**Hand-over after the visit to the housing contractor**

The customer replaces worn-out boilers in rented flats and needs a wall-mounted, gas-fired condensing boiler for radiators and a hot water cylinder. Each home already has its pump, expansion vessel and safety valve. He wants 30,000 a year.

**Duty**
- At least 20 kW into the water, turning down to 10 kW or less.
- Tenants set the flow between 35 and 75 °C.
- Water up to 3 bar. No more than 2 litres in the boiler, for quick warm-up.
- Natural gas at 20 mbar; 230 V, under 50 W.
- It hangs in kitchens, so it may neither take air from the room nor leak into it. Burner control to EN 298.

**What it must fit**
- Room between cupboards: 440 wide, 330 deep, 700 high, pipe ends included.
- Two people lift it: 35 kg dry at most.
- His 60/100 mm concentric flue, centred 160 mm from the wall. The inner pipe is plastic, good for 120 °C. Its clamp hooks under two 22 mm heads on 10 mm necks, 67 mm to either side of the flue's centre and 43 mm nearer the wall, and takes an M5 screw 65 mm in front of the centre.
- 22 mm copper heating pipes come down the wall to the right of the flue. Gas (Rc 1/2), 21.5 mm plastic waste and mains come from below, on the left.

**Handling**
- Fitters put up to 50 N m on the gas inlet.
- It travels upright in a van: half a g.
- Yearly service from the front and below, with pipes and flue left in place.

**Making it**
Works cost should stay under 450 euros. We are a heating appliance maker with a hand assembly line and only two qualified pressure welders.

---

## What the numbers ask for

I size for 24 kW, which leaves a margin over 20.

- **Water:** at a 20 K rise, 24 / (4.19 × 20) = 0.29 l/s.
- **Gas and air:** 24 kW / 34 MJ/m³ = 0.71 l/s of gas. With about 12 volumes of air, 8.5 l/s.
- **Hanging:** 30 kg and 2 litres of water weigh 314 N. With the centre of mass about 125 mm from the wall and 470 mm between hangers and foot, the foot presses inward with 314 × 125 / 470 = 84 N.
- **Gas inlet:** 50 N m on two screws 40 mm apart is 1,250 N each, if nothing else helps.

## Which way the fire points

| Choice | Taken | Rejected, and why |
|---|---|---|
| Burner | On top, firing down | Firing up: condensate drips on the burner |
| Fan | Above the burner | Beside the exchanger: 346 + 144 = 490 mm, over the 440 allowed |
| Exchanger | One aluminium casting | Welded stainless coil: 130 boilers a day leave two welders about 7 minutes each, and it strains the cost |
| Air supply | The casing's upper part is a sealed air box | A duct to the fan: a flue leak inside the case could reach the room |
| Gas-air ratio | 1:1 valve, led by suction | Separate electronic metering: another sensor and actuator to buy and prove |

Firing down, the condensate runs with the gas into a sump. The stack is feet 5, sump 41, exchanger 150, chamber 52, burner cover 40, fan 150 and four 1.6 mm joints: 444 mm. It stands on a floor at 100 mm, so the fan ends at 544 under a 582 mm case. The 94 mm high bay below the floor takes the gas valve, trap and controls, all within reach from below.

## Getting 24 kW out of a 150 mm block

The gas falls through two passages, each 58 mm wide and 238.5 mm long, crossed by 541 pins. Three rows of 6 mm pins stand 15 mm apart under the flame, where the gas is hottest. Sixteen rows of 5 mm pins follow, with 2.5 mm gaps. The pins give about 0.5 m² a passage. Every pin joins two water-cooled walls.

Water climbs against the gas in four passes, 44, 30, 23 and 21 mm high. Their waterways are 10 mm wide in the middle and 7.5 mm at each side, 25 mm together. With 18 mm in the middle, the boiler and its pipes would hold about 2.2 litres; the narrower one takes out 8 × 247.5 × 118 mm³, or 0.23 litres, and leaves 1.97. The water runs at 0.29 l/s / (25 × 21 mm²) = 0.55 m/s under the flame and 0.26 m/s at the bottom.

Walls are 4.5 mm, but 8.5 mm between the gas and the middle waterway, which costs 0.6 kg. The largest unsupported flat, 80 × 167 mm at the left end, sees 0.5 × 0.3 × 80² / 4.5² = 47 MPa at 3 bar.

## Air, gas and flame

Air enters between the 100 mm opening and the 60 mm flue pipe: 8.5 l/s through 5,030 mm² is 1.7 m/s. The fan pulls it through a 22 mm venturi at 22 m/s, and that suction draws gas from a 5.6 mm injector. A tube gives the valve the air box's pressure, so wind shifts gas and air together.

The mixture burns under a ceramic plaque, in a die-cast chamber lined with 19 mm fibre boards. The electrodes enter from the front.

The flue manifold starts at the exchanger's right end and leans 148 mm to the middle of the top. It stands on two screws 72 mm apart, so a bracket ties its mouth, 256 mm higher, to the top panel.

## Keeping condensate in and flue gas out

The sump's floor falls 1.5° to the drain. The trap's dip tube ends 75 mm below its overflow, so it holds back 75 mm of water, or 735 Pa. To come off for cleaning, the trap's cup would have to drop about 80 mm, and the waste pipe stands right below it. So a G 3/4 plug under the dip tube opens it beside the pipe: a socket spanner 40 mm across clears the pipe's coupling by 40 − 20 − 16 = 4 mm. The fitter refills the trap through the sump's hatch before firing. One foam ring, squeezed from 8 to 5 mm, seals the sump to both the trap and the floor.

The air box's front is a panel on four screws. Spacers hold a 3 mm gap, in which 4.8 mm foam is squeezed by 37.5%.

## Hanging, lifting off, turning a knob

Two headed studs on the back drop into V-mouthed slots in a wall plate. The same stud, twice more, takes the flue clamp. A small plate and an M5 stud hold the foot.

The front panel hangs over two pegs and takes two screws underneath. The bottom panel's notch is open to the rear and left, so the panel comes off past gas, waste and mains. The control box has hinge pins to swing down on.

The temperature knob turns 270° and stops on its housing, 5° before either end of the potentiometer.

## Pieces, materials and how they are made

| Pieces | Material | Process and what it asks |
|---|---|---|
| Casing, top, floor, sealing and front panels | 1 mm steel | Blanked, folded, powder coated; inside bend radius equal to thickness |
| Valve bracket, flue stay | 2 mm steel | The same, spot welded into the casing |
| Wall and jacking plates, interpanels, bottom panel | Galvanised steel, 1 to 2 mm | Blanked, folded where needed |
| Exchanger | Aluminium A356 | Sand cast round gas and water cores, then faced and tapped; draft, and plugged core holes |
| Sump, manifold | A356 | Gravity die cast; walls of 4 and 4.5 mm |
| Chamber, venturi | Aluminium A380 | Pressure die cast; even walls, draft |
| Burner cover | Stainless 304, 1.5 mm | Drawn, then pierced; sloping walls |
| Water and gas pipes | Copper, 22 and 15 mm | Cut; bends of two diameters |
| Trap | Polypropylene | Injection moulded; draft, and an unscrewing core for the plug's thread |
| Control box and housings; fascia and knob | PC-ABS V0; ABS | Injection moulded; draft |
| Flat seals | EPDM or silicone sponge, rubber, felt | Steel-rule die |

**Bought as proven units:** fan, gas valve and cock, electrodes, plaque, insulation boards, spark generator, sensors, switch, potentiometer and mains connector.

## Order of assembly

1. Weld top, floor, brackets and studs into the casing; coat it. Lock the foot's plate to the back.
2. Put the gas pipe and flow pipe in loosely, since the engine would bar their way.
3. Build the engine on the bench: exchanger, sump, chamber, burner, fan, manifold.
4. Slide it in on its feet and screw it to the back and the flue stay.
5. Fit the return pipe, trap, controls and gas valve.
6. Test for leaks and earth continuity, close the air box, test fire.
7. Fit the bottom panel, then hang the front.

## Check against the brief

The trip point of the casting's thermostat, still to be found, holds up the release. So do the gas cock's lug, the guard against boiling, the EN 298 approval and the costing.

| Target | Verdict |
|---|---|
| 20 kW, down to 10 kW | To be tested; laid out for 24 kW, estimated low end 8.8 kW |
| 35 to 75 °C flow | To be tested; the scale is meant to run from 30 to 82 °C |
| 3 bar | To be tested on every casting; 47 MPa calculated |
| 2 litres | Not shown: 2.2 − 0.23 = 1.97 litres as drawn, but the 0.03 litres to spare are 0.1 mm over 0.3 m² of core, and sand cores vary by more. It must be checked by filling a cast block and its pipes; if over, the core must be slimmer. Pressure loss and boiling are to be tested with the 10 mm waterway |
| 20 mbar gas | To be tested with the bought valve |
| 230 V, under 50 W | To be tested; rated at 38 W |
| No room air, no leaks | To be tested, also with the flue blocked: the fan must not reach the trap's 735 Pa |
| EN 298 | To be tested; the firmware and its approval are still to be done |
| 440 × 330 × 700 mm | Met: 396 × 292 × 626 mm over fascia and pipe ends |
| 35 kg | Met by the sum of the pieces, about 30 kg; to be weighed |
| Flue position and clamp | Met: 160 mm from the wall; 22 mm heads 67 mm aside and 43 mm behind, M5 nut 65 mm in front |
| Flue gas under 120 °C | To be tested; estimated 95 °C at 80/60 °C water |
| Water, gas, waste, mains | Met: 22 mm, Rc 1/2, 21.5 mm; mains from below left |
| 50 N m at the gas inlet | Missed if the cock's lug bears it alone: 1,250 N is 88 MPa in an M5 screw, but 1,250 × 14 / (14 × 4² / 6) = 470 MPa in the brass lug. It must be 8 mm thick (117 MPa), with longer screws, then be tested |
| Half a g in the van | To be tested |
| Service from front and below | Met for panels and sump hatch. Met for the reach to the trap's plug, 4 mm clear of the waste pipe's coupling; it is one more seal to test. Whether the ledge round the overflow rinses clean through it must be tried. The control box's swing is to be tested |
| 30,000 a year, two pressure welders | No pressure welds. A boiler every 480 / 130 = 3.7 minutes isn't shown; the hand line must be timed |
| 450 euros | Not costed; pieces and labour must be priced before release. Served by the cast exchanger, the shared studs, one interpanel used twice and bought units |

**Hazards and gaps I don't accept**

- An exchanger fired dry. Both water sensors sit on the flow pipe, and there is no flow switch, so neither would feel the casting itself. A thermostat is therefore screwed to the casting's front, where the floor of the top pass meets the wall. It is in series with the overheat thermostat, so that either one shuts the gas valve. Its trip point has to be found by firing dry, without flow and at low pressure.
- Keeping to 2 litres gives up some room against boiling when the pump stops, as less water is left to take up the casting's heat. At very low system pressure, boiling may begin in the top pass even with the pump running. Tests must find the lowest safe pressure, and a water pressure switch, not in the model yet, must keep the burner off below it.
- The casing has no flue sampling point, so the elbow must have one. The customer has yet to say whether his does; if not, the flue needs an adaptor.

**Trade-offs I accept**

- The flue gas leaves warmer than it could, because the block is short. How much it condenses with a cool return has to be measured.
- The dense pins may hide casting pores, hence the pressure test of every block.

design.py (build123d, millimetres) builds the pieces and their assembly, and ends with product, the parts list, where each made piece names the folder of its shop programs. Its other words: bodies: what moves as one, the first standing still; joins: how the copies of a body hold; joints: a tree, each at 0 in the pose drawn; holds_by: the pair that keeps a setting, or hand, or load; stops: copies that meet at the end of a range; followers: pushed along until they touch; springs: their two ends; cables: drawn only; order: each copy with the way it comes from, and how far; show: about six seconds of the product at work; gas: the working gas of a hot-air engine; stands: false if it is held, hung or bolted down; mounted: what a wall, door or bench holds; yearly: how many are made in a year; spec: the ratings, loads, sizes and flows of such a product; turn: leaves its place by turning; aside: pushed off its place meanwhile. Part 1 of 3:

FILE: design.py
"""Wall-mounted gas condensing boiler, 24 kW, heat only. The wall is the plane y = 0."""
from functools import cache
from math import atan2, cos, degrees, hypot, radians, sin, sqrt, tan

from build123d import *

# Casing
T, T_BRACKET, T_CLEAT, T_BRASS, T_COVER = 1, 1.5, 2, 3, 3  # sheet thicknesses
HALF, HEIGHT, FOOT = 195, 582, 5
BACK, SIDE, PANEL, FRONT = -8, -243, -246, -278  # y: back, sides' front edge, front panel's rear edge and face
LIP, CAP, RAIL = 14, 19, 22  # return flange, the sides' laps on the top, front rails of top and floor
FLOOR = 100  # floor of the sealed compartment
FLUE, FLUE_D, FLUE_PIPE_D = (0, -160), 100, 60  # 60/100 concentric flue
STUDS, CLAMP_NUT = [(-67, -117), (67, -117)], (0, -225)
STUD_SEAT, NUT_SEAT, EMBOSS, SPIGOT_D = 24, 20, 1, 5
STUBS, STUB_TOP, STUB_HOLE = [(100, -57), (148, -57)], 626, 25  # the two water pipes end as plain 22 mm tube
PEGS, PEG_D, PEG_H = [(-120, -252.5), (120, -252.5)], 8, 14
SPIGOT = [(0, -T), (SPIGOT_D / 2, -T), (SPIGOT_D / 2, 0)]  # locates a stud or peg for welding
STUD = [*SPIGOT, (5, 0), (5, 3.5), (10.5, 3.5), (11, 4), (11, 5), (9, 6.3), (2, 6.5), (0, 5.5)]
PEG = [*SPIGOT, (PEG_D / 2, 0), (PEG_D / 2, PEG_H - 0.5), (PEG_D / 2 - 0.5, PEG_H), (0, PEG_H)]
BADGE, LABEL = (-145, 546, 52, 24), (-120, -216, 66, 42)  # centre and size
SEAL_SCREWS = [(x, z) for x in (-165, 165) for z in (FLOOR - 13, HEIGHT - 13)]
BOTTOM_SCREWS, LIP_END = [(-185.5, -215), (185.5, -40), (185.5, -150), (-40, BACK - 9.5)], -170  # the right lip ends where the control box swings
FRONT_SCREWS, FRONT_STOP = [(-160, -254), (-20, -254)], (-120, -60)
SERVICES = [(-58, -112), (-126, -192)]  # corners of the bottom panel's notch for drain, mains and gas, open to the rear and the left
HANGER_X, HANGER_Z, JOGGLE, JOGGLE_ANGLE, JACK_Z, JACK_PITCH = 120, 540, 5, 20, 70, 52  # wall fixing; the jack bears close under the floor's rear flange
WALL_HOLES, WALL_HOLE = [(s * x, HANGER_Z - 55) for s in (-1, 1) for x in (70, 100, 130)], 6.6
GASKET, SPONGE, GAP, LAND_D = 2, 2.4, 1.6, 10  # solid and sponge gaskets as cut and as clamped, the lands that stop the squeeze
FOAM, STIFFENER, SPACER_D, WASHER_D = 4.8, 24, 8, 12  # the panel's seal as cut and its flange, stops for flat covers
M4_CLEAR, M5_CLEAR, M4_CLINCH, M5_CLINCH, SHEET_PILOT = 4.5, 5.5, 5.4, 6.4, 3.2

# Fascia and controls
WALL = 2.5  # mouldings
FASCIA_H, BULGE, BULGE_FOOT = 108, 11, 12  # the band's height, how far its arc stands out, where the arc would end
WAVE = [(-200, 25, 8), (-150, 22, 4), (-100, 25, 3), (-50, 39, 3), (0, 61, 6), (50, 81, 32), (100, 94, 57), (150, 95, 65), (200, 83, 60)]  # x, crest, foot of the scoop
ARCH, SILL, CHEEK_DROP = [(17, 8), (85, 56), (192, 61)], 8, 7
CHEEK = Plane((0, FASCIA_H, 0), z_dir=(0, SIDE - FRONT, -CHEEK_DROP))  # the cheeks fall toward the back
FASCIA_PEGS = [(-170, 60), (-170, 95), (-60, 60), (-60, 95), (50, 95), (170, 95)]
FACE, CONTROL_Z, SEAM_X, CONTROL_X = -274, (7, 74), 79, (12, 193)
ROCKER, ROCKER_D, ROCKER_SWING = (61, 23), 20, 22  # round rocker switch for a 20 mm hole
KNOB, KNOB_D, KNOB_SWING, SHAFT_D, SHAFT_FLAT = (171, 28), 34, 270, 6, 1.5  # 6 mm D shaft
HUB_D, LUG_R, LUG_ANGLE = 9, 8.2, 24  # the knob's lug stops on the housing, 5 degrees before the potentiometer's ends
BUTTON, BUTTON_D = (137, 48), 8
BUTTON_PLAY, SWITCH_TRAVEL, SPRING_D, SPRING_WIRE, SPRING_FREE = 0.6, 0.3, 5, 0.5, 14
WINDOW = (137, 59, 80, 22)  # centre and size
DIGIT, LAMP = (118, 56), (156, 56)
USER_SCREWS = [(99, 18), (136, 64), (148, 18), (175, 63)]
SWITCH_FIXINGS, USER_FIXINGS, PILLAR = [(24, 40), (60, 62)], [(85, 68), (187, 68)], 12  # screwed from the front, behind the fascia
USER_BOARD, USER_PLUG, USER_Y, PCB = (137, 41, 88, 58), (104, 38), -258, 1.6
BOX, BOX_Z, BOX_PORT, BOX_DRAFT = (94, -168, 168, 136), 8, (125, 72), 1  # control box
BOX_EARS = [(BOX[0] + s * (BOX[2] / 2 + 7), -220) for s in (-1, 1)]
HINGE, HINGE_D, HINGE_X, HINGE_FOOT = (-84, 87), 6, 58, 12.5  # y and z of the pins that the box swings down on, their size and place
MAIN_BOARD, MAIN_Z, MAIN_HOLES = (152, 120), 18, (140, 108)
PLUGS = {"mains": (-50, 52), "switch": (-66, 35), "spark": (-30, 26), "fan": (16, 52), "valve": (38, 52), "limit": (54, 52),
         "flow": (68, 36), "flue": (68, 24), "flame": (19, 5), "user": (68, -30)}  # on the main board

XC, YC = -28, -124  # middle of the fin block
GAS_L, GAS_W = 238.5, 124  # the flame's room
BANK, PINS = 58, [(6, 15, 12, 3, 7), (5, 7.5, 6.5, 16, 43)]  # width of the two gas passages; size, pitch, row pitch, rows and depth of their pins, open under the flame
CAST, DECK, EX_H, EX_END = 4.5, 7, 150, 200  # walls, top and bottom decks, height, right end
WATER, MIDDLE_WATER, SIDE_WATER, PASSES, BAFFLE = 18, 10, 7.5, (44, 30, 23, 21), 6  # waterways at the ends, in the middle between thicker walls, and at the sides; the passes' heights from the bottom up
EX_Y, EX_X = WATER / 2 + BANK + SIDE_WATER + 3 * CAST, GAS_L / 2 + 2 * CAST + WATER
RIB_X, RIB_Y, RISER_X, RISER_W = (-115, -45, 45, 115, 180), 93, 172, 100
SUMP_SCREWS = [(x, s * RIB_Y) for x in RIB_X for s in (-1, 1)]
CHAMBER_SCREWS = SUMP_SCREWS[:8]
PORT_X, PORT_Y, YOKE_PITCH = STUBS[1][0] - XC, STUBS[1][1] - YC, 36
PORTS = [(PORT_X, -PORT_Y), (PORT_X, PORT_Y)]  # return, flow
YOKE_SCREWS = [(x + s * YOKE_PITCH / 2, y) for x, y in PORTS for s in (-1, 1)]
CORE_PLUGS, PLUG_D, PLUG_PITCH, PLUG_H = [(CAST + WATER / 2 - EX_X, s * 60) for s in (-1, 1)], 16, 1.5, 8
PIPE_D, PIPE_WALL, PORT_D, RING_D, RING_DEPTH = 22, 0.9, 20, 27, 1.9  # EN 1057 copper tube; an O-ring 22 x 2.5 seals under its yoke
BLEED, BLEED_D, BLEED_PITCH = (-80, -EX_Y - 5, DECK + 6), 10, 1  # the drain cock, at the bottom of the lowest pass
HOT_SPOT = (BLEED[0], -EX_Y - 5.2, DECK + sum(PASSES[:3]) + 2.5 * BAFFLE)  # the casting's thermostat, on the same pad, in front of the top pass's floor
DIE, SUMP_WALL, SUMP_H, FLANGE = 3, 4, 41, 4  # pressure die-cast wall, the sump's wall and height, flanges
SUMP_FEET, SUMP_FALL = [(x, s * 62) for x in (-124, 178) for s in (-1, 1)], 1.5  # the engine stands on these feet; the fall to the drain, in degrees
SUMP_GATE = (27, -30, -3)  # the face of the sprue's boss, cut back clear of the floor
HATCH, HATCH_SCREWS = (250, 22, -84, 22), (-115, 0, 115)  # length, height, face and middle of the cleaning hatch
HATCH_SLOTS, HATCH_SLOT = [(a + b) / 2 for a, b in zip(HATCH_SCREWS, HATCH_SCREWS[1:])], (95, 10)
DRAIN, DRAIN_D, DRAIN_HOLE, TRAP_PITCH = (-92, 39), 21.5, 23, 40  # 21.5 mm waste pipe
WELL_Z, DIP_Z, WATER_SEAL, SHELF_Z, OUTLET_Z = 6, 16, 75, 52, 24  # the trap
CLEAN_D, CLEAN_PITCH, CLEAN_H = 26.44, 1.814, 8  # G 3/4, for the plug under the trap's dip tube
TRAP_SEAT = 32  # on the trap's lid, flush with the floor: the sump presses one seal on both
CHAMBER_H, BOARD_T, SHIELD, DRAFT = 52, 19, 4, 1.5  # the boards stand so far inside the chamber's rim
BURNER_SCREWS = [(x, s * 85) for s in (-1, 1) for x in (-68, 0, 68)]
PROBE_X, PROBE_Y, PROBE_DROP, PROBE_PITCH, PROBE_HOLE, SPARK_GAP = 100, -85.5, 14.5, 32, 20, 3.5  # both electrodes go in from the front
ROD = (3.5, 5.5)  # an electrode's place on its flange
COVER_H, COVER_SIZE, PLAQUE, FELT, FELT_GAP = 40, (280, 188), (247, 134, 12), 3, 2
DOME_SLOPE, DIFFUSER_Z, DIFFUSER_T, DIFFUSER_HOLE, DIFFUSER_PITCH = 20, 27, 0.8, 4.5, 14
FAN, FAN_TURN, FAN_RISE, FAN_R, FAN_W, FAN_OFFSET, FAN_STUDS = (-110, -124), 45, 78, 72, 36, -20, 58
OUTLET_D, INLET_D, THROAT_D, INJECTOR_D, INJECTOR_SOCKET = 28, 36, 22, 5.6, 10
VENTURI_SCREWS = [(27 * cos(radians(a)), 27 * sin(radians(a))) for a in (90, 210, 330)]
POST_PITCH, POST_H, GAS_D, GAS_WALL, GAS_Y, GAS_Z = 42, 50, 15, 1, -24, 62
POSTS, THROAT_Z = [(s * POST_PITCH / 2, 0) for s in (-1, 1)], 33
INJECTOR = [(3.5, -17), (4.5, -16), (4.5, -3), (6, -3), (6, 0), (12, 0), (12, 3), (9.8, 3), (9.8, 6), (11, 6), (11, 16), (10, 17)]
UNION_D, UNION_PITCH, CONE_R, CONE_ANGLE = 22, 1.5, 8.65, 12  # at the valve, an ISO 8434-1 cutting-ring union, 15L
COUPLING_D, COUPLING_FLANGE, COUPLING_NECK, COUPLING_LENGTH, COUPLING_SOCKET = 20, 2.5, 17, 10, 8  # at the injector, a flat-faced union
ENGINE_TOP, DUCT_D, DUCT_WALL, DUCT_BENDS, FOOT_PITCH, FOOT_H = 555, 44, 4.5, (108, 185), 72, 8
SOCKET, SEAL_GROOVE, LEAD_IN = (FLUE_PIPE_D + 0.5, 22), (5, 11, FLUE_PIPE_D + 6), 2  # for the 60 mm flue pipe and its lip seal
STAY_R, STAY_DROP, STAY_LUG = 66, 11, 8  # the lug that ties the manifold's mouth to the top panel
RETURN_Z, SENSOR_RISE, HANG_X, HANG_Z = 530, (48, 20), 40, 383
INTERPANELS = [XC + (RIB_X[k] + RIB_X[k + 1]) / 2 for k in (0, 2)]  # the gas pipe rises between them
HANG_SCREWS = [(x + s * HANG_X, HANG_Z) for x, s in zip(INTERPANELS, (-1, 1))]
VALVE, HARNESS, TERMINAL, TERMINAL_PITCH = (-115, 3, -195, -140), (125, -24), (-145, -30), 52
EARTHS, BOTTOM_EARTH, FRONT_EARTH = [(-100, -30), (-75, -30)], (-25, -80), (-110, 40)  # studs for the supply's earth and for bonding
COCK_X, COCK_Z, VALVE_LIFT, LUG_Z, LUG_T = -150, 26, 11, 33, 4
VALVE_SCREWS = [(x, LUG_Z) for x in (COCK_X - 20, COCK_X + 20, -100, -40)]  # two through the cock, two through the valve
REFERENCE, NIPPLE, BARB_D = (-70, -183), (-70, -231), 4.6  # the ends of the tube that gives the valve the sealed compartment's pressure
VALVE_Y, GATE_X = (VALVE[2] + VALVE[3]) / 2, -75
COCK_SCREWS = [(VALVE[0], VALVE_Y + s * 19, GAS_Z) for s in (-1, 1)]

TRAP_TOP = FLOOR - T - WALL
TRAP_RIM = TRAP_TOP - GAP
SUMP_Z = FLOOR + 5
EX_Z = SUMP_Z + SUMP_H + GAP
EX_TOP = EX_Z + EX_H
COVER_Z = EX_TOP + GAP + CHAMBER_H + GAP
FAN_Z = COVER_Z + COVER_H + GAP + FAN_RISE
GAS_RUN = (GAS_Y - FAN[1]) / sin(radians(FAN_TURN))
GAS_X = FAN[0] + GAS_RUN * cos(radians(FAN_TURN))
PIPE_NOTCH = (GAS_X - XC, GAS_Y - YC, 0)
INJECTOR_AT = FAN_W / 2 + GAP + POST_H + T_BRASS
LEAN = hypot(FLUE[0] - XC - RISER_X, FLUE[1] - YC)
DUCT_H = ENGINE_TOP - EX_TOP - GAP
DUCT_PATH = [(0, 0, 0), (0, 0, DUCT_BENDS[0]), (LEAN, 0, DUCT_BENDS[1]), (LEAN, 0, DUCT_H - 42)]
ON_DUCT = [Vector(DUCT_PATH[1]) + (Vector(DUCT_PATH[2]) - DUCT_PATH[1]).normalized() * s + (0, 38, 0) for s in (34, 94, 128)]  # spark generator, thermistor
DUCT_FRAME = Pos(RISER_X, 0) * Rot(0, 0, degrees(atan2(FLUE[1] - YC, FLUE[0] - XC - RISER_X)))
FOOT_SCREWS = [tuple((DUCT_FRAME * Pos(0, s * FOOT_PITCH / 2)).position)[:2] for s in (-1, 1)]
FAN_SEAT = Pos(FAN[0] - XC, FAN[1] - YC, COVER_H) * Rot(0, 0, FAN_TURN) * Pos(0, FAN_OFFSET)
FAN_HOLES = [(FAN_SEAT * Pos(s * FAN_STUDS / 2, 0)).position for s in (-1, 1)]
PADS = [Plane((s * PROBE_X, PROBE_Y, 0), (1, 0, 0), (0, -cos(radians(DRAFT)), sin(radians(DRAFT)))).location * Pos(0, CHAMBER_H - PROBE_DROP) for s in (1, -1)]
DRAIN_AT = (XC + DRAIN[0], YC + DRAIN[1])
TRAP_EARS = [(TRAP_PITCH / 2 + s * 52, 0) for s in (-1, 1)]
TRAP_SCREWS = [(DRAIN_AT[0] + x, DRAIN_AT[1]) for x, y in TRAP_EARS]
HINGE_SCREWS = [(BOX[0] + s * (HINGE_X + 0.5 + HINGE_FOOT), HINGE[0]) for s in (-1, 1)]
TERMINAL_SCREWS = [(TERMINAL[0] + s * TERMINAL_PITCH / 2, TERMINAL[1]) for s in (-1, 1)]
FLOOR_NUTS = TRAP_SCREWS + BOX_EARS + HINGE_SCREWS + TERMINAL_SCREWS
STAY = (LEAN - STAY_R, -STAY_LUG / 2, DUCT_H - STAY_DROP)
RETURN_PATH = [(XC + PORT_X, YC - PORT_Y, EX_TOP), (XC + PORT_X, YC - PORT_Y, RETURN_Z), (*STUBS[0], RETURN_Z), (*STUBS[0], STUB_TOP)]
GAS_START = (Pos(*FAN, FAN_Z) * Rot(0, 0, FAN_TURN) * Pos(INJECTOR_AT + 17 + GAP + COUPLING_LENGTH - COUPLING_SOCKET, 0)).position
GAS_PATH = [GAS_START, (GAS_X, GAS_Y, FAN_Z), (GAS_X, GAS_Y, GAS_Z), (GAS_X, VALVE[3] + 1, GAS_Z)]
BOX_FRONT = BOX[1] - BOX[3] / 2
CUP_H = BOX_FRONT - FACE
BOARD_DEPTH = USER_Y - PCB - FACE
SPRING_FITTED = BOARD_DEPTH - 3.5
CUT, KEEP = Mode.SUBTRACT, Mode.INTERSECT
X, Y, Z = Vector(1, 0, 0), Vector(0, 1, 0), Vector(0, 0, 1)


def block(xs, ys, zs, mode=Mode.ADD):
    (x0, x1), (y0, y1), (z0, z1) = sorted(xs), sorted(ys), sorted(zs)
    add(Solid.make_box(x1 - x0, y1 - y0, z1 - z0, Plane((x0, y0, z0))), mode=mode)


def rods(points, way, d, length, taper=0, mode=Mode.ADD):
    """Round bosses that start at the points and narrow by taper a side."""
    end = d / 2 - length * tan(radians(taper))
    one = Solid.make_cone(d / 2, end, length) if taper else Solid.make_cylinder(d / 2, length)
    add([at(p, way) * one for p in points], mode=mode)


def holes(points, way, d, depth):
    rods(points, way, d, depth, mode=CUT)


def level(points, z):
    return [(x, y, z) for x, y in points]


def upright(points, y):
    return [(x, y, z) for x, z in points]


def at(point, way):
    return Plane(Vector(point), z_dir=way).location


def slab(size, r, z, height, taper=0, centre=(0, 0), mode=Mode.ADD):
    """A rounded rectangle extruded up or down from z, narrowing by taper a side."""
    ends = []
    for rise in (0, height):
        less = abs(rise) * tan(radians(taper))
        with BuildSketch(mode=Mode.PRIVATE) as plan:
            w, d = size[0] - 2 * less, size[1] - 2 * less
            SlotOverall(w, d) if 2 * r == size[1] else RectangleRounded(w, d, r - less)
        ends.append(Pos(*centre, z + rise) * plan.face())
    add(Solid.make_loft([e.outer_wire() for e in ends], ruled=True) if taper else Solid.extrude(ends[0], Z * height), mode=mode)


def fold(corner, out, up, length, leg, t=T, angle=90):
    """A bend of inside radius t and its leg; corner is the middle of the outer sharp edge."""
    setback = 2 * t * tan(radians(angle / 2))
    root = Vector(corner) - out * setback
    hinge = Axis(root + up * 2 * t, out.cross(up))
    section = Face.make_rect(length, t, Plane(root + up * t / 2, out.cross(up), out))
    end = section.rotate(hinge, angle)
    add([Solid.revolve(section, angle, hinge), Solid.extrude(end, end.normal_at() * (leg - setback))])


def turned(*profile, mode=Mode.ADD):
    """Revolves a list of (radius, z) about z."""
    add(Solid.revolve(Face(Wire.make_polygon([(r, 0, z) for r, z in profile])), 360, Axis.Z), mode=mode)


def run(path, d, r, mode=Mode.ADD):
    """A round section along straights and bends of radius r."""
    with BuildLine(mode=Mode.PRIVATE) as line:
        FilletPolyline(*path, radius=r)
    start = Plane(Vector(path[0]), z_dir=Vector(path[1]) - Vector(path[0]))
    add(Solid.sweep(Face(Wire.make_circle(d / 2, start)), line.wire()), mode=mode)


def sector(point, r, angle, height, mode=Mode.ADD):
    """A slice of a disc, symmetric about +y."""
    add(Pos(point) * Rot(0, 0, 90 - angle / 2) * Solid.make_cylinder(r, height, angle=angle), mode=mode)


def rim(part, z):
    """The edges that lie in the plane at z."""
    return part.edges().filter_by(lambda e: abs(e.bounding_box().min.Z - z) + abs(e.bounding_box().max.Z - z) < 0.01)


# ---- Casing

def make_casing():
    edge, low, high = HALF - 2 * T, FOOT + 2 * T, HEIGHT - 2 * T
    rear, front = BACK - 2 * T, SIDE + 2 * T
    with BuildPart() as p:
        block((-edge, edge), (BACK, BACK - T), (low, high))
        for s, end in ((-1, front), (1, LIP_END)):
            fold((s * HALF, BACK, (low + high) / 2), X * s, -Y, high - low, BACK - front)
            fold((s * HALF, (rear + front) / 2, HEIGHT), Z, X * -s, rear - front, CAP)
            fold((s * HALF, (rear + end) / 2, FOOT), -Z, X * -s, rear - end, LIP + 2)
            fold((s * HALF, SIDE, (FLOOR - RAIL + high) / 2), -Y, X * -s, high - FLOOR + RAIL, LIP)
        block((HALF, HALF - T), (LIP_END - 2 * T, front), (FOOT, low))
        fold((BOTTOM_SCREWS[-1][0], BACK, FOOT), -Z, -Y, 24, LIP + 2)
        for points, d in ((HANG_SCREWS, M5_CLINCH), ([(s * HANGER_X, HANGER_Z) for s in (-1, 1)], SPIGOT_D + 0.1), ([(0, JACK_Z)], M5_CLEAR), ([(0, JACK_Z - JACK_PITCH)], 12)):
            holes(upright(points, BACK), -Y, d, T)
        holes(level(BOTTOM_SCREWS, FOOT), Z, SHEET_PILOT, T)
    return p.part


def shelf(top, half):
    """The plate, rear flange and front rail that top panel and floor share."""
    block((-half, half), (BACK - 3 * T, SIDE + 2 * T), (top - T, top))
    fold((0, BACK - T, top), Y, -Z, 2 * half, LIP)
    fold((0, SIDE, top), -Y, -Z, 2 * (HALF - LIP) - 0.4, RAIL)
    holes(upright(SEAL_SCREWS, SIDE), Y, M5_CLINCH, T)


def make_top_panel():
    top = HEIGHT - T
    with BuildPart() as p:
        shelf(top, HALF - 2.5 * T)
        for seats, d in ((STUDS, STUD_SEAT), ([CLAMP_NUT], NUT_SEAT)):
            rods(level(seats, top), Z, d + 2 * EMBOSS, EMBOSS, 45)
            rods(level(seats, top - T), Z, d + 2 * EMBOSS, EMBOSS, 45, CUT)
        for points, d in (([FLUE], FLUE_D), (STUBS, STUB_HOLE), (STUDS, SPIGOT_D + 0.1), ([CLAMP_NUT], M5_CLINCH)):
            holes(level(points, top - T), Z, d, T + EMBOSS)
    return p.part


def make_floor():
    with BuildPart() as p:
        shelf(FLOOR, HALF - 3 * T)
        for s in (-1, 1):
            fold((s * (HALF - T), (BACK + SIDE - T) / 2, FLOOR), X * s, -Z, BACK - SIDE - 5 * T, LIP)
        for points, d in (([DRAIN_AT], TRAP_SEAT + 1), ([HARNESS], 16), ([(GAS_X, GAS_Y)], GAS_D + 7), (FLOOR_NUTS, M4_CLINCH), ([NIPPLE], M5_CLINCH), (EARTHS, 4)):
            holes(level(points, FLOOR), -Z, d, T)
    return p.part

def make_sealing_panel():
    half, low, high = HALF - 3, FLOOR - RAIL - 2, HEIGHT - T
    with BuildPart() as p:
        block((2 * T - half, half - 2 * T), (PANEL, PANEL - T), (low + 2 * T, high - 2 * T))
        for s, z in ((-1, low), (1, high)):
            fold((s * half, PANEL, (low + high) / 2), X * s, -Y, high - low - 4 * T, STIFFENER)
            fold((0, PANEL, z), Z * s, -Y, 2 * half - 4 * T, STIFFENER)
        holes(upright(SEAL_SCREWS, PANEL), -Y, M5_CLEAR, T)
        holes(level(PEGS, high), -Z, SPIGOT_D + 0.1, T)
    return p.part


def make_panel_seal():  # drawn as cut; the spacers hold it to the 3 mm gap
    low, high = FLOOR - RAIL, HEIGHT - 3
    with BuildPart() as p:
        slab((2 * HALF - 10, high - low), 4, 0, FOAM, centre=(0, (low + high) / 2))
        slab((2 * (HALF - LIP), high - low - 38), 4, 0, FOAM, centre=(0, (low + high) / 2), mode=CUT)
        holes(level(SEAL_SCREWS, 0), Z, SPACER_D, FOAM)
    return p.part

def make_front_panel():
    edge, low, high, depth = HALF - 2 * T, FOOT + 2 * T, HEIGHT - 2 * T, PANEL - FRONT
    notch_x, notch_z = CONTROL_X[0] - 2, CONTROL_Z[1] - 4  # opening for the controls
    with BuildPart() as p:
        block((-edge, edge), (FRONT, FRONT + T), (low, high))
        block((notch_x, edge), (FRONT, FRONT + T), (low, notch_z), CUT)
        fold((0, FRONT, HEIGHT), Z, Y, 2 * edge, depth + 2)  # deeper, for a web behind the slots
        fold((-HALF, FRONT, (low + high) / 2), -X, Y, high - low, depth)
        fold((HALF, FRONT, (notch_z + high) / 2), X, Y, high - notch_z, depth)
        fold(((notch_x - edge) / 2, FRONT, FOOT), -Z, Y, notch_x + edge, depth)
        for peg in PEGS:
            slab((28, PEG_D + 1), 1, HEIGHT, -T, centre=peg, mode=CUT)
        holes(upright(FASCIA_PEGS, FRONT), Y, 4.5, T)
        holes(upright([FRONT_EARTH], FRONT), Y, 4, T)
        holes(level(FRONT_SCREWS, FOOT), Z, SHEET_PILOT, T)
    return p.part


def make_bottom_panel():
    rear, nose, half, (left, right) = BACK - 2 * T, PANEL - 16, HALF - 4, FRONT_STOP
    with BuildPart() as p:
        block((-half, half), (rear, SIDE + 5), (FOOT - T, FOOT))
        block((-half, CONTROL_X[0] - 4), (SIDE + 5, nose), (FOOT - T, FOOT))
        for x, y in SERVICES:
            block((-half, x), (rear, y), (FOOT - T, FOOT), CUT)
        block((left - 2, right + 2), (PANEL + 4 * T, nose), (FOOT - T, FOOT), CUT)
        block((left, right), (PANEL + 4 * T, PANEL + 2 * T), (FOOT - T, FOOT))
        fold(((left + right) / 2, PANEL, FOOT - T), -Y, Z, right - left, 10)  # stops the front panel over its screws
        holes(level(BOTTOM_SCREWS + FRONT_SCREWS, FOOT), -Z, M4_CLEAR, T)
        holes(level([BOTTOM_EARTH], FOOT), -Z, 4, T)
    return p.part


def make_wall_plate():  # the hangers drop into the slots of its two tabs, which stand off the wall for their heads
    t, a, knee, top = T_CLEAT, radians(JOGGLE_ANGLE), HANGER_Z - 30, HANGER_Z + 25
    setback, slant = 2 * t * tan(a / 2), (JOGGLE + t - t * cos(a)) / sin(a)
    along, across = Vector(0, -sin(a), cos(a)), Vector(0, -cos(a), -sin(a))
    with BuildPart() as p:
        block((-HANGER_X - 28, HANGER_X + 28), (0, -t), (knee - 45, knee - setback))
        for s in (-1, 1):
            bend = Vector(s * HANGER_X, 0, knee) + along * slant + across * t
            fold((s * HANGER_X, 0, knee), Z, -Y, 56, slant - setback, t, JOGGLE_ANGLE)
            fold(bend, along, -across, 56, top - bend.Z, t, JOGGLE_ANGLE)
        with BuildSketch(Plane.XZ), Locations([(s * HANGER_X, HANGER_Z + 0.5) for s in (-1, 1)]):
            Circle(5.5)
            Polygon((5.5, 0), (5.5, 10), (18, 25), (-18, 25), (-5.5, 10), (-5.5, 0), align=None)
        extrude(amount=JOGGLE + t, mode=CUT)
        holes(upright(WALL_HOLES, 0), -Y, WALL_HOLE, t)
    return p.part


def make_jacking_plate():  # screwed to the wall through the hole in the casing's back
    with BuildPart() as p:
        slab((24, JACK_PITCH + 24), 4, 0, T_CLEAT, centre=(0, -JACK_PITCH / 2))
        holes([(0, 0, 0)], Z, 5, T_CLEAT)
        holes([(0, -JACK_PITCH, 0)], Z, WALL_HOLE, T_CLEAT)
    return p.part


def make_turret_stud():
    with BuildPart() as p:
        turned(*STUD)
    return p.part


def make_peg():
    with BuildPart() as p:
        turned(*PEG)
    return p.part


def film(size, t):
    with BuildPart() as p:
        slab(size, 1, 0, t)
    return p.part


def make_badge():
    return film(BADGE[2:], 0.5)


def make_data_label():
    return film(LABEL[2:], 0.25)


# ---- Fascia and controls: x as in the product, y up, z toward the user

@cache
def wave():
    """The room behind the fascia's face: an arc from the top down to the crest, then a scoop."""
    chord, middle = FASCIA_H - BULGE_FOOT, (FASCIA_H + BULGE_FOOT) / 2
    radius = chord ** 2 / 8 / BULGE + BULGE / 2
    arc = lambda x, y: Vector(x, y, WALL + BULGE - radius + sqrt(radius ** 2 - (y - middle) ** 2))
    sections = []
    for x, crest, foot in WAVE:
        top, toe, heel = arc(x, FASCIA_H + 1), Vector(x, foot, WALL), Vector(x, -5, WALL)
        sections.append(Wire([Edge.make_three_point_arc(top, arc(x, (FASCIA_H + crest) / 2), arc(x, crest)),
                              Edge.make_spline([arc(x, crest), toe], [(0, -1, -0.55), (0, -1, 0)]),
                              *Wire.make_polygon([toe, heel, (x, -5, -60), (x, top.Y, -60), top], close=False).edges()]))
    return Solid.make_loft(sections)


def fascia_room(inset):
    """The fascia's outer body, or what lies so far inside it."""
    depth = SIDE - FRONT
    with BuildPart() as p:
        top = FASCIA_H + depth * tan(radians(0.6))
        slab((2 * (HALF + WALL + 0.7 - inset), top - inset), 3 - inset * 0.8, -depth, depth + 20, 0.6, (0, (top + inset) / 2))
        add(Pos(0, 0, -inset) * wave(), mode=KEEP)
    return p.part


def make_fascia():
    with BuildPart() as p:
        add(fascia_room(0))
        add(fascia_room(WALL), mode=CUT)
        block((-HALF - 0.2, HALF + 0.2), (WALL + 1, FASCIA_H + 1), (0, -60), CUT)
        split(bisect_by=CHEEK, keep=Keep.BOTTOM)
        slab((2 * HALF - 10, 16), 2, -40, 26, 1.5, mode=CUT)  # for the screws underneath
        for x, y in FASCIA_PEGS:
            skin = max(hit.Z for hit, _ in wave().find_intersection_points(Axis((x, y, 0), Z)))
            rods([(x, y, -6)], Z, 3.2, skin + 6 - WALL + 0.8, -0.6)
        with BuildSketch():
            with BuildLine():
                ThreePointArc(*ARCH)
                Polyline(ARCH[2], (ARCH[2][0], SILL), ARCH[0])
            make_face()
        extrude(amount=20, both=True, mode=CUT)
    return p.part


def cup_room(x0, x1, inset):
    size, centre = (x1 - x0 - 2 * inset, CONTROL_Z[1] - CONTROL_Z[0] - 2 * inset), ((x0 + x1) / 2, sum(CONTROL_Z) / 2)
    with BuildPart() as p:
        slab(size, 3 - inset * 0.8, 0, CUP_H - inset, 0.6, centre)
        if inset:
            fillet(rim(p, CUP_H - inset), 0.6)
    return p.part


def cup(x0, x1, fixings):
    """A control housing, open at the back, with wells for the screws that hold it on the box's pillars."""
    add(cup_room(x0, x1, 0))
    add(cup_room(x0, x1, WALL), mode=CUT)
    rods(level(fixings, CUP_H - WALL), -Z, 10, CUP_H - WALL - PILLAR, 0.6)
    rods(level(fixings, CUP_H), -Z, 6.4, CUP_H - PILLAR - 2, 0.6, CUT)
    holes(level(fixings, PILLAR), Z, 3.2, 2)


def make_switch_housing():
    with BuildPart() as p:
        cup(CONTROL_X[0], SEAM_X, SWITCH_FIXINGS)
        holes([(*ROCKER, CUP_H)], -Z, ROCKER_D + 0.2, WALL)
        block((ROCKER[0] - 1.1, ROCKER[0] + 1.1), (ROCKER[1], ROCKER[1] + ROCKER_D / 2 + 1), (CUP_H, CUP_H - WALL), CUT)  # keyway
    return p.part


def make_user_housing():
    with BuildPart() as p:
        cup(SEAM_X, CONTROL_X[1], USER_FIXINGS)
        rods(level(USER_SCREWS, CUP_H - WALL), -Z, 6, BOARD_DEPTH - WALL, 0.6)
        rods(level(USER_SCREWS, CUP_H - BOARD_DEPTH), Z, 2.35, BOARD_DEPTH - WALL, 0.55, CUT)
        add(Pos(*WINDOW[:2], CUP_H - 1) * window_pane(0.2), mode=CUT)
        for lamp in (DIGIT, LAMP):
            slab((16, 12), 1.5, CUP_H, -WALL, centre=lamp, mode=CUT)
        holes([(*BUTTON, CUP_H)], -Z, BUTTON_D + 0.5, WALL)
        holes([(*KNOB, CUP_H)], -Z, HUB_D + 0.6, WALL)
        sector((*KNOB, CUP_H - WALL), LUG_R + 0.4, KNOB_SWING + LUG_ANGLE, WALL, CUT)
    return p.part


def window_pane(play):
    with BuildPart() as p:
        slab((WINDOW[2] + 2 * play, WINDOW[3] + 2 * play), 1, 0, 1)
        holes([(BUTTON[0] - WINDOW[0], BUTTON[1] - WINDOW[1], 0)], Z, BUTTON_D + 0.5, 1)
    return p.part


def make_window():
    return window_pane(0)


def make_knob():
    with BuildPart() as p:
        rods([(0, 0, 0.5)], Z, KNOB_D, 2.5, 1.5)
        slab((KNOB_D - 6, 3), 1.2, 3, 3.5, 2)
        rods([(0, 0, 0.5)], -Z, HUB_D, 7.5, 1)
        sector((0, 0, -2.2), LUG_R, LUG_ANGLE, 2.7)
        with BuildSketch(Plane.XY.offset(-7)):
            Circle(SHAFT_D / 2 + 0.03)
            split(bisect_by=Plane.XZ.offset(-SHAFT_FLAT - 0.03))
        extrude(amount=8.3, taper=0.55, mode=CUT)
    return p.part


def make_reset_button():
    with BuildPart() as p:
        rods([(0, 0, -WALL)], Z, BUTTON_D, WALL + 1.5, 1)
        rods([(0, 0, -WALL)], -Z, BUTTON_D + 3, 1.5)  # keeps it in
        rods([(0, 0, -WALL - 1.5)], Z, BUTTON_D - 2.4, WALL + 1.5, 1, CUT)
        rods([(0, 0, 0)], -Z, 2.4, BOARD_DEPTH - 5 - BUTTON_PLAY, 1)
    return p.part


def make_reset_spring():
    return ring(SPRING_D, SPRING_D - 2 * SPRING_WIRE, SPRING_FITTED)


def box_room(inset):
    with BuildPart() as p:
        slab((BOX[2] - 2 * inset, BOX[3] - 2 * inset), 5 - inset, FLOOR - T, BOX_Z + inset - FLOOR + T, BOX_DRAFT, BOX[:2])
        if inset:
            fillet(rim(p, BOX_Z + inset), 0.8)
    return p.part


def main_screws():
    return [(BOX[0] + a * MAIN_HOLES[0] / 2, BOX[1] + b * MAIN_HOLES[1] / 2) for a in (-1, 1) for b in (-1, 1)]


def hinge_web(side):  # the drafted plate that a hinge's cheek is cut from
    with BuildPart() as p:
        slab((3, 50), 1, FLOOR - T, -40, 0.6, (BOX[0] + side * (HINGE_X - 1.5), HINGE[0]))
    return p.part


def make_control_box():  # swings down on its two pins when the screws of its ears are out
    top, rear, (y, z) = FLOOR - T, BOX_FRONT + BOX[3], HINGE
    with BuildPart() as p:
        add(box_room(0))
        block((BOX[0] - BOX[2] / 2 + 5, BOX[0] + BOX[2] / 2 - 5), (BOX_FRONT, BOX_FRONT + 2), (BOX_Z, top))
        slab((24, 3), 1, top, USER_FIXINGS[1][1] - 6 - top, 0.6, (USER_FIXINGS[1][0] - 7, BOX_FRONT + 1.5))
        for s, ear in zip((-1, 1), BOX_EARS):
            slab((26, 14), 4, top, -3, 1, (ear[0] - s * 7, ear[1]))
            with BuildPart():
                add(hinge_web(s))
                with BuildSketch(Plane.YZ):
                    Polygon((rear - 1.5, top), (rear - 1.5, z - 20), (y, z - HINGE_D), (y, z + HINGE_D), (rear, top), align=None)
                    with Locations(HINGE):
                        Circle(HINGE_D)
                extrude(amount=HALF, mode=KEEP)
            rods([(BOX[0] + s * (HINGE_X - 1), y, z)], X * s, HINGE_D, 6)
        add(box_room(2), mode=CUT)
        rods(level(main_screws(), BOX_Z + 2), Z, 6.5, MAIN_Z - BOX_Z - 2, 1)
        holes(level(main_screws(), MAIN_Z), -Z, 2.3, MAIN_Z - BOX_Z - 2)
        rods(upright(SWITCH_FIXINGS + USER_FIXINGS, BOX_FRONT + 1), -Y, 6.4, PILLAR + 1, 0.6)
        rods(upright(SWITCH_FIXINGS + USER_FIXINGS, BOX_FRONT - PILLAR), Y, 2.35, PILLAR, 0.55, CUT)
        holes(upright([(ROCKER[0], USER_PLUG[1]), USER_PLUG], BOX_FRONT + 4), -Y, 12, 5)
        holes([(BOX_PORT[0], rear, BOX_PORT[1])], -Y, 16, 4)
        holes(level(BOX_EARS, top), -Z, M4_CLEAR, 3)
    return p.part


def angle_bracket(width, rise, foot, t, hole):  # a leg with a hole on the x axis, and its flange above
    block((0, t), (-width / 2, width / 2), (-width / 2, rise - 2 * t))
    fold((0, 0, rise), Z, X, width, foot, t)
    holes([(0, 0, 0)], X, hole, t)


def make_hinge_bracket():
    with BuildPart() as p:
        angle_bracket(18, FLOOR - T - HINGE[1], HINGE_FOOT + 7.5, T_BRACKET, HINGE_D + 0.4)
        holes([(HINGE_FOOT, 0, FLOOR - T - HINGE[1])], -Z, M4_CLEAR, T_BRACKET)
    return p.part


def circuit_board(size, screws):
    with BuildPart() as p:
        slab(size, 2, 0, PCB)
        holes(level(screws, 0), Z, 3.2, PCB)
    return p.part


def make_main_board():
    return circuit_board(MAIN_BOARD, [(x - BOX[0], y - BOX[1]) for x, y in main_screws()])


def make_user_board():
    with BuildPart() as p:
        add(circuit_board(USER_BOARD[2:], [(x - USER_BOARD[0], z - USER_BOARD[1]) for x, z in USER_SCREWS]))
        holes([(KNOB[0] - USER_BOARD[0] + s * 4.4, KNOB[1] - USER_BOARD[1], 0) for s in (-1, 1)], Z, 2.2, PCB)  # the potentiometer's lugs
    return p.part



def footprint(z, height, taper, ear):
    """The exchanger's plan, which the sump's flange and gasket share."""
    slab((EX_X + EX_END, 2 * EX_Y), 13, z, height, taper, ((EX_END - EX_X) / 2, 0))
    for x, y in SUMP_SCREWS:
        slab((ear, ear + 6), 6.9, z, height, taper, (x, y - 3 * y / RIB_Y))


def exchanger_body(stock=0):
    swell = 2 * (EX_H / 2) * tan(radians(1))
    with BuildPart() as p:
        slab((EX_X + EX_END + swell, 2 * EX_Y + swell), 14, EX_H / 2, EX_H / 2 + stock, 1.05, ((EX_END - EX_X) / 2, 0))
        for x, y in SUMP_SCREWS:
            slab((12 + swell, 20 + swell), 6.9, EX_H / 2, EX_H / 2 + stock, 1.05, (x, y - 4 * y / RIB_Y))
        slab((22 + swell, 9 + swell), 2, EX_H / 2, EX_H / 2 + stock, 1.05, (BLEED[0], BLEED[1] + 4.5))
        mirror(about=Plane.XY.offset(EX_H / 2))
    return p.part


def water_core():
    """Down from the return port, then four passes up against the gas, each along three waterways, and out at the flow port."""
    end, bank_end, inner, outer = EX_X - CAST, GAS_L / 2 + CAST, RISER_W / 2 + CAST, EX_Y - CAST
    with BuildPart() as p:
        slab((EX_END - CAST + end, 2 * outer), 8.9, DECK, EX_H - 2 * DECK, centre=((EX_END - CAST - end) / 2, 0))
        thicker = (WATER - MIDDLE_WATER) / 2
        for s in (-1, 1):
            slab((2 * bank_end, BANK + 2 * CAST + thicker), 3, 0, EX_H, centre=(0, s * (WATER / 2 + CAST + BANK / 2 - thicker / 2)), mode=CUT)
        block((end, EX_END), (-inner, inner), (0, EX_H), CUT)
        block((end, EX_X), (0, -outer), (DECK + PASSES[0], EX_H), CUT)
        block((end, EX_END), (0, outer), (0, EX_H - DECK - PASSES[-1]), CUT)
        for k in (1, 2, 3):
            z = DECK + sum(PASSES[:k]) + k * BAFFLE
            block((-bank_end, end) if k % 2 else (-end, bank_end), (-outer, outer), (z - BAFFLE, z), CUT)
        holes(level(YOKE_SCREWS, EX_H), -Z, 11, 20)
    return p.part


def gas_core(past=0):
    """The two passages round their staggered pins, and the riser that leads the cooled gas up to the manifold."""
    length, middle = EX_END - CAST - EX_X, (EX_END - CAST + EX_X) / 2
    with BuildSketch(Plane.XZ) as section:
        Rectangle(GAS_L, EX_H + 2 * past)
        for d, pitch, drop, rows, first in PINS:  # their draft is left off
            for odd in (0, 1):
                with Locations(((odd - 0.5) * pitch / 2, EX_H / 2 - first - odd * drop)):
                    with GridLocations(pitch, 2 * drop, int(GAS_L / pitch), (rows + 1 - odd) // 2, align=(Align.CENTER, Align.MAX)):
                        Circle(d / 2, mode=CUT)
    with BuildPart() as riser:
        slab((length, RISER_W), 8, -past, EX_H - DECK + past, centre=(middle, 0))
        slab((length, EX_Y - CAST), 8, DECK, EX_H - 2 * DECK - PASSES[-1] - CAST, centre=(middle, (EX_Y - CAST) / 2))
        holes(level(FOOT_SCREWS, EX_H), -Z, 11, 20)
        rods([(RISER_X, 0, 0)], Z, DUCT_D, EX_H + past)
    return [riser.part, *(Solid.extrude(Pos(0, s * (WATER / 2 + CAST), EX_H / 2) * section.sketch.face(), Y * s * BANK) for s in (-1, 1))]


def make_heat_exchanger():
    with BuildPart() as p:
        add(exchanger_body())
        add(water_core(), mode=CUT)
        holes(level(PORTS, EX_H), -Z, PORT_D, DECK)
        holes(level(PORTS, EX_H), -Z, RING_D, RING_DEPTH)
        holes(level(CORE_PLUGS, 0), Z, PLUG_D, DECK)
        holes([Vector(BLEED) - Y], Y, BLEED_D, 12)
        holes([Vector(HOT_SPOT) - Y * 3], Y, 18, 3)  # a flat seat for the thermostat
        holes([HOT_SPOT], Y, 4, 6)
        holes([HOT_SPOT], Y, 3.3, 7)
        holes(level(CHAMBER_SCREWS + YOKE_SCREWS + FOOT_SCREWS, EX_H), -Z, 5, 12)
        holes(level(CHAMBER_SCREWS + YOKE_SCREWS + FOOT_SCREWS, EX_H), -Z, 4.2, 14)
        holes(level(SUMP_SCREWS, 0), Z, 5, 12)
        holes(level(SUMP_SCREWS, 0), Z, 4.2, 14)
        add(gas_core(), mode=CUT, clean=False)
    return p.part


def sump_room(inset):
    """The sump's outer body, or what lies so far inside it; its floor falls to the drain from all sides."""
    size, reach = (EX_X + EX_END - 14 - 2 * inset, 2 * (EX_Y - 7 - inset)), 2 * EX_END
    with BuildPart() as p:
        slab(size, 14 - inset, SUMP_H, -SUMP_H, 2, ((EX_END - EX_X) / 2, 0))
        with Locations(Pos(*DRAIN, 1 + inset) * Rot(0, 0, 90)):
            turned((0, 0), (reach, reach * tan(radians(SUMP_FALL))), (0, reach), mode=KEEP)
        fillet(p.edges().filter_by(lambda e: e.bounding_box().max.Z < SUMP_H / 2 and e.bounding_box().min.Z > inset + 1.1), 7 - inset)
    return p.part

def sump_casting():
    length, height, face, middle = HATCH
    with BuildPart() as p:
        add(sump_room(0))
        footprint(SUMP_H, -FLANGE, 2, 14)
        rods(level(SUMP_SCREWS, SUMP_H), Z, LAND_D, GAP, 2)
        slab((length + 4, 12), 2, SUMP_H - FLANGE, middle - height / 2 - 1 - SUMP_H + FLANGE, 1.5, (0, face + 6 - 2))
        rods([(*DRAIN, 4)], -Z, 44, 4, 5)
        rods(level(SUMP_FEET, 12), -Z, 10, 12 + SUMP_Z - FLOOR, 3)
        rods([SUMP_GATE], Z, 21, 15, -2)
        add(sump_room(SUMP_WALL), mode=CUT)
        rods([(*DRAIN, 0)], Z, DRAIN_HOLE + 0.4, 8, 2, CUT)
    return p.part


def make_sump():
    length, height, face, middle = HATCH
    with BuildPart() as p:
        add(sump_casting())
        block((-length, length), (face, face - 3), (0, middle + height / 2 + 1), CUT)
        with BuildSketch(Plane.XZ.offset(-face)), Locations([(x, middle) for x in HATCH_SLOTS]):
            SlotOverall(*HATCH_SLOT)
        extrude(amount=-10, mode=CUT)
        holes([(x, face, middle) for x in HATCH_SCREWS], Y, 5, 10)
        holes(level(SUMP_SCREWS, SUMP_H + GAP), -Z, M5_CLEAR, FLANGE + GAP)
    return p.part


def hatch_strip(t, hole):
    with BuildPart() as p:
        slab(HATCH[:2], 6, 0, t)
        holes([(x, 0, 0) for x in HATCH_SCREWS], Z, hole, t)
    return p.part


def make_sump_cover():
    return hatch_strip(T_COVER, M5_CLEAR)


def make_hatch_gasket():
    return hatch_strip(SPONGE, WASHER_D)


def make_sump_gasket():
    with BuildPart() as p:
        footprint(0, SPONGE, 0, LAND_D + 7)
        slab((EX_X + EX_END - 20, 2 * EX_Y - 20), 11, 0, SPONGE, centre=((EX_END - EX_X) / 2, 0), mode=CUT)
        holes(level(SUMP_SCREWS, 0), Z, LAND_D + 0.5, SPONGE)
    return p.part

def chamber_room(inset):
    with BuildPart() as p:
        slab((GAS_L + 39 - 2 * inset, GAS_W + 39 - 2 * inset), 11 - inset, 0, CHAMBER_H - inset, DRAFT)
        if inset:
            fillet(rim(p, CHAMBER_H - inset), 0.6)
    return p.part


def chamber_foot(height, taper, ear):
    slab((GAS_L + 45, 2 * EX_Y - 2), 14, 0, height, taper)
    for x, y in CHAMBER_SCREWS:
        slab((ear, ear + 8), 6.9, 0, height, taper, (x, y - 4 * y / RIB_Y))


def chamber_casting():
    with BuildPart() as p:
        add(chamber_room(0))
        chamber_foot(FLANGE, 2, 14)
        rods(level(CHAMBER_SCREWS, 0), -Z, LAND_D, GAP, 2)
        holes(level(CHAMBER_SCREWS, -GAP), Z, M5_CLEAR, FLANGE + GAP)
        rods(level(BURNER_SCREWS, CHAMBER_H), Z, LAND_D - 1, GAP, 2)
        for x, y in BURNER_SCREWS:
            slab((12, 18), 5.9, 0, CHAMBER_H, DRAFT, (x, y * 82 / 85))
        for s in (-1, 1):
            slab((46, 12), 2, 0, CHAMBER_H, DRAFT, (s * PROBE_X, PROBE_Y + 6))
        add(chamber_room(DIE), mode=CUT)
        rods(level(BURNER_SCREWS, 0), Z, 7.5, CHAMBER_H - 18.5, 2, CUT)
        slab((GAS_L, GAS_W), 4, CHAMBER_H, -DIE, mode=CUT)
    return p.part


def make_combustion_chamber():
    with BuildPart() as p:
        add(chamber_casting())
        holes(level(BURNER_SCREWS, CHAMBER_H + GAP), -Z, 5, 12)
        holes(level(BURNER_SCREWS, CHAMBER_H + GAP), -Z, 4.2, 14)
        for pad in map(Plane, PADS):
            holes([pad.origin], -pad.z_dir, PROBE_HOLE, 9)
            holes([pad.origin + pad.x_dir * s * PROBE_PITCH / 2 for s in (-1, 1)], -pad.z_dir, 4, 9)
    return p.part


def make_chamber_gasket():
    with BuildPart() as p:
        chamber_foot(SPONGE, 0, LAND_D + 7)
        slab((GAS_L + 33, GAS_W + 33), 8, 0, SPONGE, mode=CUT)
        holes(level(CHAMBER_SCREWS, 0), Z, LAND_D + 0.5, SPONGE)
    return p.part


def insulation(corners):
    """One of the four boards that line the chamber and lock each other by their mitres; a lip on top shields the chamber's rim."""
    height, inner = CHAMBER_H + GAP, (GAS_L / 2 - SHIELD, GAS_W / 2 - SHIELD)
    with BuildPart() as p:
        slab((2 * (inner[0] + BOARD_T), 2 * (inner[1] + BOARD_T)), 7, 0, height - DIE)
        slab((GAS_L - 0.5, GAS_W - 0.5), 4, 0, height)
        outline = [(a * (inner[0] + out), b * (inner[1] + out), 0) for out, way in ((BOARD_T + 1, 1), (0, -1)) for a, b in corners[::way]]
        extrude(Face(Wire.make_polygon(outline)), height, Z, mode=KEEP)
        with BuildSketch(Plane.XZ.offset(inner[1])), Locations([(s * PROBE_X, height - PROBE_DROP + 4.5) for s in (-1, 1)]):
            SlotOverall(17, 8)
        extrude(amount=BOARD_T, mode=CUT)
    return p.part


def dome(off):
    """All that lies under the burner cover's inner face, or under a face off outside it."""
    slope, seat = DOME_SLOPE, PLAQUE[2] + FELT_GAP - GAP
    step = seat + off
    grow = lambda z: 2 * (off / cos(radians(slope)) + (seat - z) * tan(radians(slope)))
    with BuildPart() as p:
        block((-170, 170), (-125, 125), (-10, off))
        slab((PLAQUE[0] + 2.5 + grow(off), PLAQUE[1] + 2.5 + grow(off)), 22 + grow(off) / 2, off, step - off, slope)
        slab((PLAQUE[0] - 17 + grow(step), PLAQUE[1] - 17 + grow(step)), 22 + grow(step) / 2, step, COVER_H - T_BRACKET + off - step, slope)
        inside = lambda e: abs(e.center().X) < 160 and abs(e.center().Y) < 115
        ledge = max(p.faces().filter_by(Plane.XY).filter_by_position(Axis.Z, step - 0.01, step + 0.01), key=lambda f: f.area)
        fillet([*rim(p, off).filter_by(inside), *ledge.inner_wires()[0].edges()], 4.5 - off)
        ledge = max(p.faces().filter_by(Plane.XY).filter_by_position(Axis.Z, step - 0.01, step + 0.01), key=lambda f: f.area)
        fillet(ledge.outer_wire().edges(), 3 + off)
        fillet(rim(p, COVER_H - T_BRACKET + off), 8 + off)
    return p.part


def make_burner_cover():
    with BuildPart() as p:
        slab(COVER_SIZE, 10, 0, COVER_H)
        add(dome(T_BRACKET), mode=KEEP)
        add(dome(0), mode=CUT)
        holes(level(BURNER_SCREWS, 0), Z, M5_CLEAR, T_BRACKET)
        holes([FAN_SEAT.position], -Z, OUTLET_D, T_BRACKET)
        holes(FAN_HOLES, -Z, 5, T_BRACKET)
        holes([PIPE_NOTCH], Z, GAS_D + 8, T_BRACKET)
    return p.part


def make_diffuser():  # blind under the fan's jet; its tabs are welded to the cover's sloping walls
    t, angle = DIFFUSER_T, 90 - DOME_SLOPE
    length, width = (size - 17 - 2 * (DIFFUSER_Z - PLAQUE[2] - FELT_GAP + GAP) * tan(radians(DOME_SLOPE)) for size in PLAQUE[:2])
    setback = 2 * t * tan(radians(angle / 2))
    grid = [place.position + Z * DIFFUSER_Z for place in GridLocations(DIFFUSER_PITCH, DIFFUSER_PITCH, 15, 7)]
    with BuildPart() as p:
        slab((length - 2 * setback, width - 2 * setback), 16, DIFFUSER_Z, -t)
        for out, half in ((X, length / 2), (-X, length / 2), (Y, width / 2), (-Y, width / 2)):
            fold(out * half + Z * DIFFUSER_Z, out, -Z, 24, 11, t, angle)
        holes([g for g in grid if hypot(g.X - FAN_SEAT.position.X, g.Y - FAN_SEAT.position.Y) > OUTLET_D], -Z, DIFFUSER_HOLE, t)
    return p.part


def make_burner_gasket():
    with BuildPart() as p:
        slab((GAS_L + 38, COVER_SIZE[1] - 1), 10, 0, SPONGE)
        slab((PLAQUE[0] + 14, PLAQUE[1] + 14), 22, 0, SPONGE, mode=CUT)
        holes(level(BURNER_SCREWS, 0), Z, LAND_D - 0.5, SPONGE)
        holes([PIPE_NOTCH], Z, GAS_D + 8, SPONGE)
    return p.part


def make_plaque_seal():  # cushions the plaque, and lies on the lips of the insulation
    with BuildPart() as p:
        slab((PLAQUE[0] + 13.6, PLAQUE[1] + 13.6), 22, 0, FELT)
        slab((GAS_L - 6, GAS_W - 6), 14, 0, FELT, mode=CUT)
    return p.part


def make_plaque():
    with BuildPart() as p:
        slab(PLAQUE[:2], 21, 0, PLAQUE[2])
        with GridLocations(14, 14, 15, 7):
            Hole(2.5)
    return p.part


def fan_foot(z, height, hole):
    slab((FAN_STUDS + 20, OUTLET_D + 14), 14, z, height)
    holes([(s * FAN_STUDS / 2, 0, z) for s in (-1, 1)], Z, hole, height)
    holes([(0, 0, z)], Z, OUTLET_D, height)


def make_fan_gasket():
    with BuildPart() as p:
        fan_foot(0, SPONGE, WASHER_D)
    return p.part


def venturi_foot(height):
    rods([(0, 0, 0)], Z, 66, height)
    holes(level(VENTURI_SCREWS, 0), Z, M4_CLEAR, height)


def make_venturi_gasket():
    with BuildPart() as p:
        venturi_foot(GASKET)
        holes([(0, 0, 0)], Z, INLET_D, GASKET)
    return p.part


def venturi_casting():
    with BuildPart() as p:
        venturi_foot(DIE)
        turned((0, DIE), (INLET_D / 2 + DIE, DIE), (THROAT_D / 2 + 4.5, THROAT_Z), (THROAT_D / 2 + 4.2, 40), (0, 40))
        rods(level(POSTS, DIE), Z, 10, POST_H - DIE, 1.2)
        slab((POST_PITCH, 4.5), 1, DIE, 34, 1.2)
        turned((0, 0), (INLET_D / 2, 0), (THROAT_D / 2, THROAT_Z), (THROAT_D / 2 + 0.6, 37), (THROAT_D / 2 + 2.6, 40), (0, 40), mode=CUT)
    return p.part


def make_venturi():
    with BuildPart() as p:
        add(venturi_casting())
        holes(level(POSTS, POST_H), -Z, 4, 9)
        holes(level(POSTS, POST_H), -Z, 3.3, 11)
    return p.part


def brass_plate(size, bore, pitch, clear):
    with BuildPart() as p:
        slab(size, 9, 0, T_BRASS)
        holes([(0, 0, 0)], Z, bore, T_BRASS)
        holes([(s * pitch / 2, 0, 0) for s in (-1, 1)], Z, clear, T_BRASS)
    return p.part


def make_injector_plate():
    return brass_plate((POST_PITCH + 14, 26), 12.1, POST_PITCH, M4_CLEAR)


def make_yoke():
    return brass_plate((YOKE_PITCH + 14, 32), PIPE_D + 0.1, YOKE_PITCH, M5_CLEAR)


def make_injector():
    bore = GAS_D / 2 - GAS_WALL
    with BuildPart() as p:
        turned((INJECTOR_D / 2, -17), *INJECTOR, (bore, 17), (bore, 17 - INJECTOR_SOCKET), (INJECTOR_D / 2, 17 - INJECTOR_SOCKET))
    return p.part


def pipe(path, d, wall):
    with BuildPart() as p:
        run(path, d, 2 * d)
        run(path, d - 2 * wall, 2 * d, CUT)
    return p.part


def make_return_pipe():
    return pipe(RETURN_PATH, PIPE_D, PIPE_WALL)


def make_flow_pipe():
    return ring(PIPE_D, PIPE_D - 2 * PIPE_WALL, STUB_TOP - EX_TOP)


def make_injector_pipe():
    return pipe(GAS_PATH, GAS_D, GAS_WALL)
